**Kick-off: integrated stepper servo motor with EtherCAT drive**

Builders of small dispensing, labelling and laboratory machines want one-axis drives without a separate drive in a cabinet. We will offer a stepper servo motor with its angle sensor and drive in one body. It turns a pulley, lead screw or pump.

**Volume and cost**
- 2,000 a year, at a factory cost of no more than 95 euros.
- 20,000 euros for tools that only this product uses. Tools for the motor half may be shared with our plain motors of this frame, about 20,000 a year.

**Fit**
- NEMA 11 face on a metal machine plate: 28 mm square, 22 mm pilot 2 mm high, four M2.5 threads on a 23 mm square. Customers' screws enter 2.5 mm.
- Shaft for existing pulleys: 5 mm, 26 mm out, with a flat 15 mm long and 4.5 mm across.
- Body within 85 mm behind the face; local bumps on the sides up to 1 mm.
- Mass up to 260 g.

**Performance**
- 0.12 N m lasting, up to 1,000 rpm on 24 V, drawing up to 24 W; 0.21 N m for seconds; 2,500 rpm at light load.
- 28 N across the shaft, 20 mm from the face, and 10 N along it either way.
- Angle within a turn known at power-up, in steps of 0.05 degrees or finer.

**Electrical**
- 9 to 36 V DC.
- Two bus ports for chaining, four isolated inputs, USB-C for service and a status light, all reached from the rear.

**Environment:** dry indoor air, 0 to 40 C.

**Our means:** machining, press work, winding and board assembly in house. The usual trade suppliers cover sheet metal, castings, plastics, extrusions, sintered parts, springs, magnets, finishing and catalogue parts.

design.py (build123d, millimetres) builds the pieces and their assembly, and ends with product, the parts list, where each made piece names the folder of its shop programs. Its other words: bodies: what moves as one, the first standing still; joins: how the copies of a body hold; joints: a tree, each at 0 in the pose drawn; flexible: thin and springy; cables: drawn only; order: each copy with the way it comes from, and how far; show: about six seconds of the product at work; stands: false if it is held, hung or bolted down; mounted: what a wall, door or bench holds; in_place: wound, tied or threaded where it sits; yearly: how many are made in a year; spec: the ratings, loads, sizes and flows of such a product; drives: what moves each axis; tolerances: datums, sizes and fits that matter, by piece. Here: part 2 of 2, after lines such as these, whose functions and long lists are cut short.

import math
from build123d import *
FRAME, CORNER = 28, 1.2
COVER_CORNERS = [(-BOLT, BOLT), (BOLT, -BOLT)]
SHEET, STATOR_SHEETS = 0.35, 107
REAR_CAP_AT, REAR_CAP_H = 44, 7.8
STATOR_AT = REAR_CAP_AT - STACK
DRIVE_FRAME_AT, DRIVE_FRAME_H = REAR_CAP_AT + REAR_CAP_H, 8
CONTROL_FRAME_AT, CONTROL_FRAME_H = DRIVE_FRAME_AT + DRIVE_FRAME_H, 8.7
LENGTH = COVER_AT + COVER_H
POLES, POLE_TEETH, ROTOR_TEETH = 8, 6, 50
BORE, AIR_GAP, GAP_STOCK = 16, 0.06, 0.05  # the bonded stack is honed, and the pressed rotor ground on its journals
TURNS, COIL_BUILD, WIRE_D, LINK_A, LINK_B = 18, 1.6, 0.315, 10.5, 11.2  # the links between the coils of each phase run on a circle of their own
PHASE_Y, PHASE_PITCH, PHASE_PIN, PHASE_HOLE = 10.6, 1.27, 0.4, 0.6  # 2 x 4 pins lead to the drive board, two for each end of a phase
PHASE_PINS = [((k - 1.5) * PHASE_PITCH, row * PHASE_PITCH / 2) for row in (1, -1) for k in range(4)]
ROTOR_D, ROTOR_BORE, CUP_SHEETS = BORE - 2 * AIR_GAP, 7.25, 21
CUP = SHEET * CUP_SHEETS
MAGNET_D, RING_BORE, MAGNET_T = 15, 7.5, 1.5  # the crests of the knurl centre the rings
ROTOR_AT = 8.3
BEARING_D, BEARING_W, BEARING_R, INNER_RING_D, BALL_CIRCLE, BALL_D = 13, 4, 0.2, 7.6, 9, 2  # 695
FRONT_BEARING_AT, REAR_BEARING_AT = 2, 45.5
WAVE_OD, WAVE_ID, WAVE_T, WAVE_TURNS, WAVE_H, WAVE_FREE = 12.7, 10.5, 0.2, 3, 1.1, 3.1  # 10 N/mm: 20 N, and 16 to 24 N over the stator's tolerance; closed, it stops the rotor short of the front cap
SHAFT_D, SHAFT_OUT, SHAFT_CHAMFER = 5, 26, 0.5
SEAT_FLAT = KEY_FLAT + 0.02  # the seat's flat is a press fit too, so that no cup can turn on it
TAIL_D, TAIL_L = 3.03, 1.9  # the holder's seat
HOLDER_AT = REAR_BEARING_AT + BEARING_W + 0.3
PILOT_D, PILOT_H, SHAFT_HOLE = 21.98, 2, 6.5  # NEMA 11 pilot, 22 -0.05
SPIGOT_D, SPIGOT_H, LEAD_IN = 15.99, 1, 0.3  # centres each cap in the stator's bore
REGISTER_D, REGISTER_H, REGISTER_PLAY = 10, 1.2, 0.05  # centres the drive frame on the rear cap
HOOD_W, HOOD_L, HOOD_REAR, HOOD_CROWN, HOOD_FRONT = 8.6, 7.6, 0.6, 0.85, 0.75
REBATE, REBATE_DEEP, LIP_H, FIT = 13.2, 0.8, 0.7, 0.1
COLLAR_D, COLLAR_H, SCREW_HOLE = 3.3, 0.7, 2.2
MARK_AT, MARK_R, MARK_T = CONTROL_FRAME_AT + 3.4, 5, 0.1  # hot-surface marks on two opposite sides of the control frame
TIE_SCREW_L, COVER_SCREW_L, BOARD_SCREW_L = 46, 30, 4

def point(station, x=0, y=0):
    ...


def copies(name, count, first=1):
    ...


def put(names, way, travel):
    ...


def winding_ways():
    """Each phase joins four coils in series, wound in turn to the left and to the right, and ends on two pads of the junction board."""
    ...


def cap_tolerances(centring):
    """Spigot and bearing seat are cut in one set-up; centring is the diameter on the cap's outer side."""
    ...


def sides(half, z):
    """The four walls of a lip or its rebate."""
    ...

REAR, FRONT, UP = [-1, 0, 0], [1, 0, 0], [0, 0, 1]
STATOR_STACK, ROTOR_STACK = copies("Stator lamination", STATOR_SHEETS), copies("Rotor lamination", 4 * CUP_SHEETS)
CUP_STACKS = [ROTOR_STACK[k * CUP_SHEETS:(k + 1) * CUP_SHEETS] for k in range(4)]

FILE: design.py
BETWEEN_CUPS = ["Rotor magnet-1", "Middle spacer-1", "Rotor magnet-2"]
ON_BOARDS = {"Junction board-1": (["Phase header-1", *copies("Phase pin", len(PHASE_PINS))], []),  # rear side, motor side
             "Drive board-1": (["Bridge chip-1", "Stacking socket-1"], ["Encoder chip-1", "Phase socket-1", *copies("Phase contact", len(PHASE_PINS))]),
             "Control board-1": (["Stacking socket-2"], ["Stacking plug-1"]),
             "Socket board-1": ([*copies("Bus socket", 2), "Supply socket-1", "USB socket-1", "Status LED-1"], ["Stacking plug-2"])}
PIN_HEADER, PIN_SOCKET = (f"pin {kind}, 2 x 4 poles of 2 A, {PHASE_PITCH} mm pitch, 125 C" for kind in ("header", "socket"))
CAP_PAINT, ANODISED, CREAM = "#151515 paint", "#1a1a1a anodised", "#e8dcc0 plastic"

product = {
    "name": "Integrated stepper servo motor with EtherCAT drive, 28 mm frame",
    "yearly": 2000,
    "pieces": {
        "Front cap": {"folder": "front_cap", "material": "aluminium A380", "finish": CAP_PAINT},
        "Rear cap": {"folder": "rear_cap", "material": "aluminium A380", "finish": CAP_PAINT},
        "Stator lamination": {"folder": "stator_lamination", "material": "electrical steel M270-35A", "finish": "#1c1c1c paint"},  # only the stack's outside is painted
        "Rotor lamination": {"folder": "rotor_lamination", "material": "electrical steel M270-35A", "finish": "bright steel"},
        "Slot insulator": {"folder": "slot_insulator", "material": "PA6", "finish": "white plastic"},
        "Junction board": {"folder": "junction_board", "material": "FR4", "finish": "green plastic"},
        "Insulating film": {"folder": "insulating_film", "material": "PET", "finish": "clear"},
        "Shaft": {"folder": "shaft", "material": "stainless steel 303", "finish": "stainless steel"},
        "Middle spacer": {"folder": "middle_spacer", "material": "aluminium 6061-T6", "finish": "aluminium"},
        "Magnet holder": {"folder": "magnet_holder", "material": "brass C360", "finish": "brass"},
        "Lead cover": {"folder": "lead_cover", "material": "PA6", "finish": "black plastic"},
        "Drive frame": {"folder": "drive_frame", "material": "aluminium 6061-T6", "finish": ANODISED},
        "Control frame": {"folder": "control_frame", "material": "aluminium 6061-T6", "finish": ANODISED},
        "Rear cover": {"folder": "rear_cover", "material": "aluminium 6061-T6", "finish": ANODISED},
        "Face overlay": {"folder": "face_overlay", "material": "PET", "finish": "black plastic"},
        "Heat mark": {"folder": "heat_mark", "material": "PET", "finish": "#f5c400 plastic"},  # printed in black with the hot-surface sign, ISO 7010 W017
        "Thermal pad": {"folder": "thermal_pad", "material": "silicone", "finish": "#7f9fc0 rubber"},  # soft and ceramic-filled, 3 W/m K
        "Drive board": {"folder": "drive_board", "material": "FR4", "finish": "green plastic"},
        "Control board": {"folder": "control_board", "material": "FR4", "finish": "green plastic"},
        "Socket board": {"folder": "socket_board", "material": "FR4", "finish": "green plastic"},
        "Coil": {"bought": f"enamelled copper wire {WIRE_D} mm, 1.67 m, wound in {TURNS} turns, 0.37 ohm", "material": "copper", "finish": "copper", "grams": 1.2},
        "Rotor magnet": {"bought": f"ring magnet {MAGNET_D} x {RING_BORE} x {MAGNET_T}, magnetised along, neodymium N42SH", "material": "neodymium magnet", "finish": "nickel", "grams": 1.5},
        "Encoder magnet": {"bought": "disc magnet 6 x 2, magnetised across, neodymium N35SH", "material": "neodymium magnet", "finish": "nickel", "grams": 0.42},
        "Bearing inner ring": {"bought": "BEARING 695"},  # shielded on both sides and greased
        "Bearing outer ring": {"bought": "BEARING 695"},
        "Wave spring": {"bought": f"wave spring, crest to crest, {WAVE_OD} x {WAVE_ID}, {WAVE_TURNS} turns of {WAVE_T}, {WAVE_FREE} high when free, 20 N at {WAVE_H}",
                        "material": "spring steel", "finish": "bright steel", "grams": 0.19, "flexible": True},
        "Tie screw, thread lock": {"bought": f"motor tie screw M2.5 x {TIE_SCREW_L}, pan head, cross recess, 8.8", "material": "bolt steel 23MnB4", "finish": "zinc steel", "grams": 2,
                                   "threads": [{"male": True, "d": 2.5, "pitch": 0.45, "from": [0, 0, 10 - TIE_SCREW_L], "to": [0, 0, -TIE_SCREW_L]}]},
        "Cover screw, thread lock": {"bought": f"long machine screw M2 x {COVER_SCREW_L}, pan head, cross recess, 8.8", "material": "bolt steel 23MnB4", "finish": "blackened steel", "grams": 0.8,
                                     "threads": [{"male": True, "d": 2, "pitch": 0.4, "from": [0, 0, 12 - COVER_SCREW_L], "to": [0, 0, -COVER_SCREW_L]}]},
        "Board screw, thread lock": {"bought": f"ISO7045 M1.6x{BOARD_SCREW_L}", "finish": "stainless steel"},
        "Encoder chip": {"bought": "magnetic angle encoder chip MT6816, 14 bit, SO-8", "material": "epoxy", "finish": "black plastic", "grams": 0.08},
        "Bridge chip": {"bought": "bridge chip MAX22208, four half bridges with current sensing, 65 V 3.8 A, TQFN-38", "material": "epoxy", "finish": "black plastic", "grams": 0.08},
        "Phase header": {"bought": PIN_HEADER, "material": "PA6-GF30", "finish": "black plastic", "grams": 0.06},
        "Phase pin": {"bought": PIN_HEADER, "material": "brass C260", "finish": "brass", "grams": 0.011},
        "Phase socket": {"bought": PIN_SOCKET, "material": "PA6-GF30", "finish": "black plastic", "grams": 0.07},
        "Phase contact": {"bought": PIN_SOCKET, "material": "phosphor bronze", "finish": "brass", "grams": 0.01},
        "Stacking socket": {"bought": "floating board-to-board socket DF40F, 40 poles of 0.3 A, 0.4 mm pitch, 125 C", "material": "PA6-GF30", "finish": "black plastic", "grams": 0.13},
        "Stacking plug": {"bought": "board-to-board plug DF40T, 40 poles of 0.3 A, 5 mm stack, 125 C", "material": "PA6-GF30", "finish": "black plastic", "grams": 0.15},
        "Bus socket": {"bought": "shrouded header, 4 poles, 1.25 mm pitch, upright", "material": "PA6-GF30", "finish": CREAM, "grams": 0.15},
        "Supply socket": {"bought": "shrouded header of the Micro-Lock Plus kind, 10 poles, 1.25 mm pitch, upright, 50 V, 3 A on two poles", "material": "PA6-GF30", "finish": CREAM, "grams": 0.3},
        "USB socket": {"bought": "USB-C socket, 16 poles, upright, 5 mm high", "material": "stainless steel 304", "finish": "nickel", "grams": 0.3},
        "USB tongue": {"bought": "USB-C socket, 16 poles, upright, 5 mm high", "material": "PA6-GF30", "finish": "black plastic", "grams": 0.1},
        "Status LED": {"bought": "LED lamp, round 3 mm, frosted, green, 2 V 10 mA", "material": "epoxy", "finish": "#c4c6cc plastic", "grams": 0.1},
    },
    "bodies": {
        "stator": ["Front cap-1"],
        "rotor": ["Shaft-1", *ROTOR_STACK, *BETWEEN_CUPS, *copies("Bearing inner ring", 2), "Magnet holder-1", "Encoder magnet-1"],
    },
    "joins": [
        *[[a, b, "glue"] for stack in (STATOR_STACK, *CUP_STACKS) for a, b in zip(stack, stack[1:])],  # the sheets' bonding varnish
        *[[sheet, "Shaft-1", "press"] for sheet in ROTOR_STACK],  # over the knurl, whose crests stand 0.15 over the bore; the flat keys them
        *[[ring, sheet, "glue"] for k, ring in enumerate(BETWEEN_CUPS) for sheet in (CUP_STACKS[k][-1], CUP_STACKS[k + 1][0])],
        *[[ring, "Shaft-1", "glue"] for ring in copies("Bearing inner ring", 2)],  # retaining compound in a transition fit
        ["Magnet holder-1", "Shaft-1", "press"],
        ["Encoder magnet-1", "Magnet holder-1", "glue"],
        *[[coil, insulator, "tie"] for coil in copies("Coil", POLES) for insulator in copies("Slot insulator", 2)],  # wound on under tension and varnished
        ["Junction board-1", "Slot insulator-2", "glue"],  # impregnating varnish
        ["Insulating film-1", "Junction board-1", "glue"],
        ["Face overlay-1", "Rear cover-1", "glue"],
        *[[mark, "Control frame-1", "glue"] for mark in copies("Heat mark", 2)],
        ["Lead cover-1", "Rear cap-1", "glue"],  # silicone adhesive along both walls of the notch
        *[[pad, frame, "glue"] for pad, frame in zip(copies("Thermal pad", 2), ("Drive frame-1", "Control frame-1"))],  # only by their own tack, until the board squeezes them
        *[[part, board, "solder"] for board, sides in ON_BOARDS.items() for side in sides for part in side],
    ],
    "joints": [{"name": "output", "type": "hinge", "on": "stator", "moves": "rotor", "at": point(0), "axis": FRONT}],
    # 0.12 N m at the delivered 2 A, up to 1,000 rpm on 24 V; 0.21 N m at 3.6 A, for seconds. With less torque it runs to 2,500 rpm.
    "drives": [{"joint": "output", "by": [STATOR_STACK[15], ROTOR_STACK[10]], "rated": 0.12, "peak": 0.21, "speed": 6000, "brake": False}],
    # Supply: 9 to 36 V from the supply socket's poles 1 and 2 (3 A), through a 2.5 A fuse and a transistor against reversed leads on the socket board,
    #   and down ten poles (3 A) of each stacking connector to the drive board. It draws 1 A at 24 V, and at most 2.7 A, for seconds: the 24.3 W of
    #   peak torque at 9 V. The machine's stop button cuts this supply. An empty pole parts these ten from the others, as neighbours bear only 30 V.
    # Braking: the energy returns through the transistor to the supply and its capacitor. Over 39 V the drive turns the current into the
    #   magnets' axis and burns up to 22 W in the winding and the bridge. The 36 V diode takes only surges; every part on the rail bears its 58 V.
    # 3.3 V, 0.3 A: step-down converter on the drive board, up the stacking connectors to the other two boards.
    # Motor: phases A and B, 1.48 ohm and 1.86 mH, 3.6 A at most, from the four 3.8 A half bridges, through two phase pins (4 A) for each end.
    #   The microcontroller reads both currents, and sets only as much as the load asks.
    # Heat at 2 A: 5.9 W in the winding, which leave through the mounting face; 1.7 W in the hot bridge and 0.6 W in the bus controller, each through
    #   its pad into a frame, at about 13 K/W. From 85 C at the thermistor, or by its running sum of the winding's heat, the drive folds its current back.
    # Encoder: angle chip on the drive board, read by the microcontroller over SPI through the lower stacking connector.
    # Inputs X0 to X3: supply socket's poles 3 to 10, optocouplers, upper stacking connector. No brake, no fan.
    "cables": [{"d": WIRE_D, "finish": "copper", "through": way} for way in winding_ways()],
    "order": [
        *[{"group": board[:-2].lower(), "steps": [{"put": [board]}, put(rear + ["USB tongue-1"] * ("USB socket-1" in rear), REAR, 8), *[put(front, FRONT, 8)] * bool(front)]}
          for board, (rear, front) in ON_BOARDS.items()],
        {"group": "stator", "steps": [
            {"put": STATOR_STACK[:1]},
            *[put(sheet, REAR, 5) for sheet in STATOR_STACK[1:]],  # on a mandrel; the stack is baked, painted and honed
            put("Slot insulator-1", FRONT, 22),
            put("Slot insulator-2", REAR, 22),
            *[{"put": [coil], "in_place": "wound"} for coil in copies("Coil", POLES)],
            put("@junction board", REAR, 5),
            put("Insulating film-1", REAR, 5)]},
        *[{"group": f"cup {k + 1}", "steps": [{"put": cup[:1]}, *[put(sheet, REAR, 5) for sheet in cup[1:]]]} for k, cup in enumerate(CUP_STACKS)],
        {"group": "rotor", "steps": [
            {"put": ["Shaft-1"]},
            # the flat clocks each cup, and it stops on the shoulder or the ring before it; then the teeth are ground true to the journals
            *[put(name, REAR, 48) for name in ("@cup 1", BETWEEN_CUPS[0], "@cup 2", BETWEEN_CUPS[1], "@cup 3", BETWEEN_CUPS[2], "@cup 4")],
            put(["Bearing inner ring-1", "Bearing outer ring-1"], FRONT, 35),
            put(["Bearing inner ring-2", "Bearing outer ring-2"], REAR, 10),
            put("Magnet holder-1", REAR, 6)]},
        {"put": ["Front cap-1"]},  # the motor is built standing on this cap
        put("Wave spring-1", REAR, 10),
        put("@stator", REAR, 10),
        put("@rotor", REAR, 80),
        put("Rear cap-1", REAR, 12),
        put(copies("Tie screw, thread lock", 2), REAR, 52),
        put("Encoder magnet-1", REAR, 6),
        put("Lead cover-1", UP, 6),
        put("Drive frame-1", REAR, 8),  # each frame is seated first; then its board is plugged in, and only then screwed down
        put("Thermal pad-1", REAR, 8),
        put("@drive board", REAR, 10),
        put(copies("Board screw, thread lock", 2), REAR, 10),
        put("Control frame-1", REAR, 8),
        put("Thermal pad-2", REAR, 10),
        put("@control board", REAR, 15),
        put(copies("Board screw, thread lock", 2, 3), REAR, 12),
        put("@socket board", REAR, 8),
        put("Rear cover-1", REAR, 10),
        put(copies("Cover screw, thread lock", 2), REAR, 32),
        put("Face overlay-1", REAR, 3),
        put("Heat mark-1", [0, -1, 0], 3),
        put("Heat mark-2", [0, 1, 0], 3),
    ],
    "show": [
        *[{"move": {"output": 90 * k}, "seconds": 0.6} for k in range(1, 5)],
        {"move": {"output": 1440}, "seconds": 2, "steady": True},
        {"move": {"output": 0}, "seconds": 2},
    ],
    "stands": False,
    "mounted": ["Front cap-1"],
    # Air gap of 0.06, all at their worst: spigot in the honed bore 0.015, seat 0.010, outer ring 0.010, journal 0.003, ground rotor 0.005,
    #   straightness of the bore 0.005, bow of the shaft under 28 N 0.005; in all 0.053. The preload takes up the bearings' own play.
    "tolerances": {
        "Stator lamination": {"general": "ISO 2768-fH", "features": [{"at": [0, 0, SHEET / 2], "d": BORE, "size": "H6", "ra": 0.8}]},
        "Rotor lamination": {"general": "ISO 2768-fH", "features": [{"at": [0, 0, SHEET / 2], "d": ROTOR_D, "size": "h6", "position": 0.01, "ra": 0.8}]},
        "Front cap": cap_tolerances({"at": [PILOT_D / 2, 0, STATOR_AT + PILOT_H / 2], "size": [-0.03, 0.02], "position": 0.05}),  # NEMA 11: 21.95 to 22.00
        "Rear cap": cap_tolerances({"at": [0, 0, REAR_CAP_H - 1], "d": REGISTER_D, "size": "H8", "position": 0.05}),
        "Shaft": {"general": "ISO 2768-mK", "features": [
            *({"at": [-d / 2, 0, z], "size": "h5", "ra": 0.4} for d, z in ((SHAFT_D, FRONT_BEARING_AT + 2), (SHAFT_D, REAR_BEARING_AT + 2), (TAIL_D, HOLDER_AT + 1))),
            *({"at": [-SHAFT_D / 2 - 2 * BEARING_R, 0, z], "place": 0.05} for z in (FRONT_BEARING_AT + BEARING_W, REAR_BEARING_AT)),  # the shoulders set the wave spring's room
            {"at": [SEAT_FLAT, 0, ROTOR_AT + CUP], "place": 0.02}]},
        "Drive frame": {"general": "ISO 2768-fH", "features": [
            {"at": [(REGISTER_D - REGISTER_PLAY) / 2, 0, -LEAD_IN], "size": "h8"}, *sides(REBATE, DRIVE_FRAME_H - REBATE_DEEP / 2)]},
        "Control frame": {"general": "ISO 2768-fH", "features": [
            *sides(REBATE - FIT, (LEAD_IN - LIP_H) / 2), *({"at": [x, y, CONTROL_FRAME_H + 0.2], "d": COLLAR_D, "size": "h10", "position": 0.05} for x, y in COVER_CORNERS)]},
        "Rear cover": {"general": "ISO 2768-fH", "features": [{"at": [x, y, COLLAR_H / 2], "d": COLLAR_D + 2 * FIT, "size": "H10", "position": 0.05} for x, y in COVER_CORNERS]},
    },
    "spec": {
        "size": [LENGTH + SHAFT_OUT, FRAME + 2 * MARK_T, FRAME + HOOD_CROWN],
        "grams": 232,
        "volts": 24, "watts": 24, "ambient": 40, "celsius": [0, 40], "rpm": 1000,
        "mates": [["Front cap-1", "NEMA 11"]],
        "loads": [{"on": "Shaft-1", "newtons": 28, "way": [0, 0, -1], "at": point(-20)}, {"on": "Shaft-1", "newtons": 10, "way": REAR}, {"joint": "output", "newton_metres": 0.21}],
    },
}
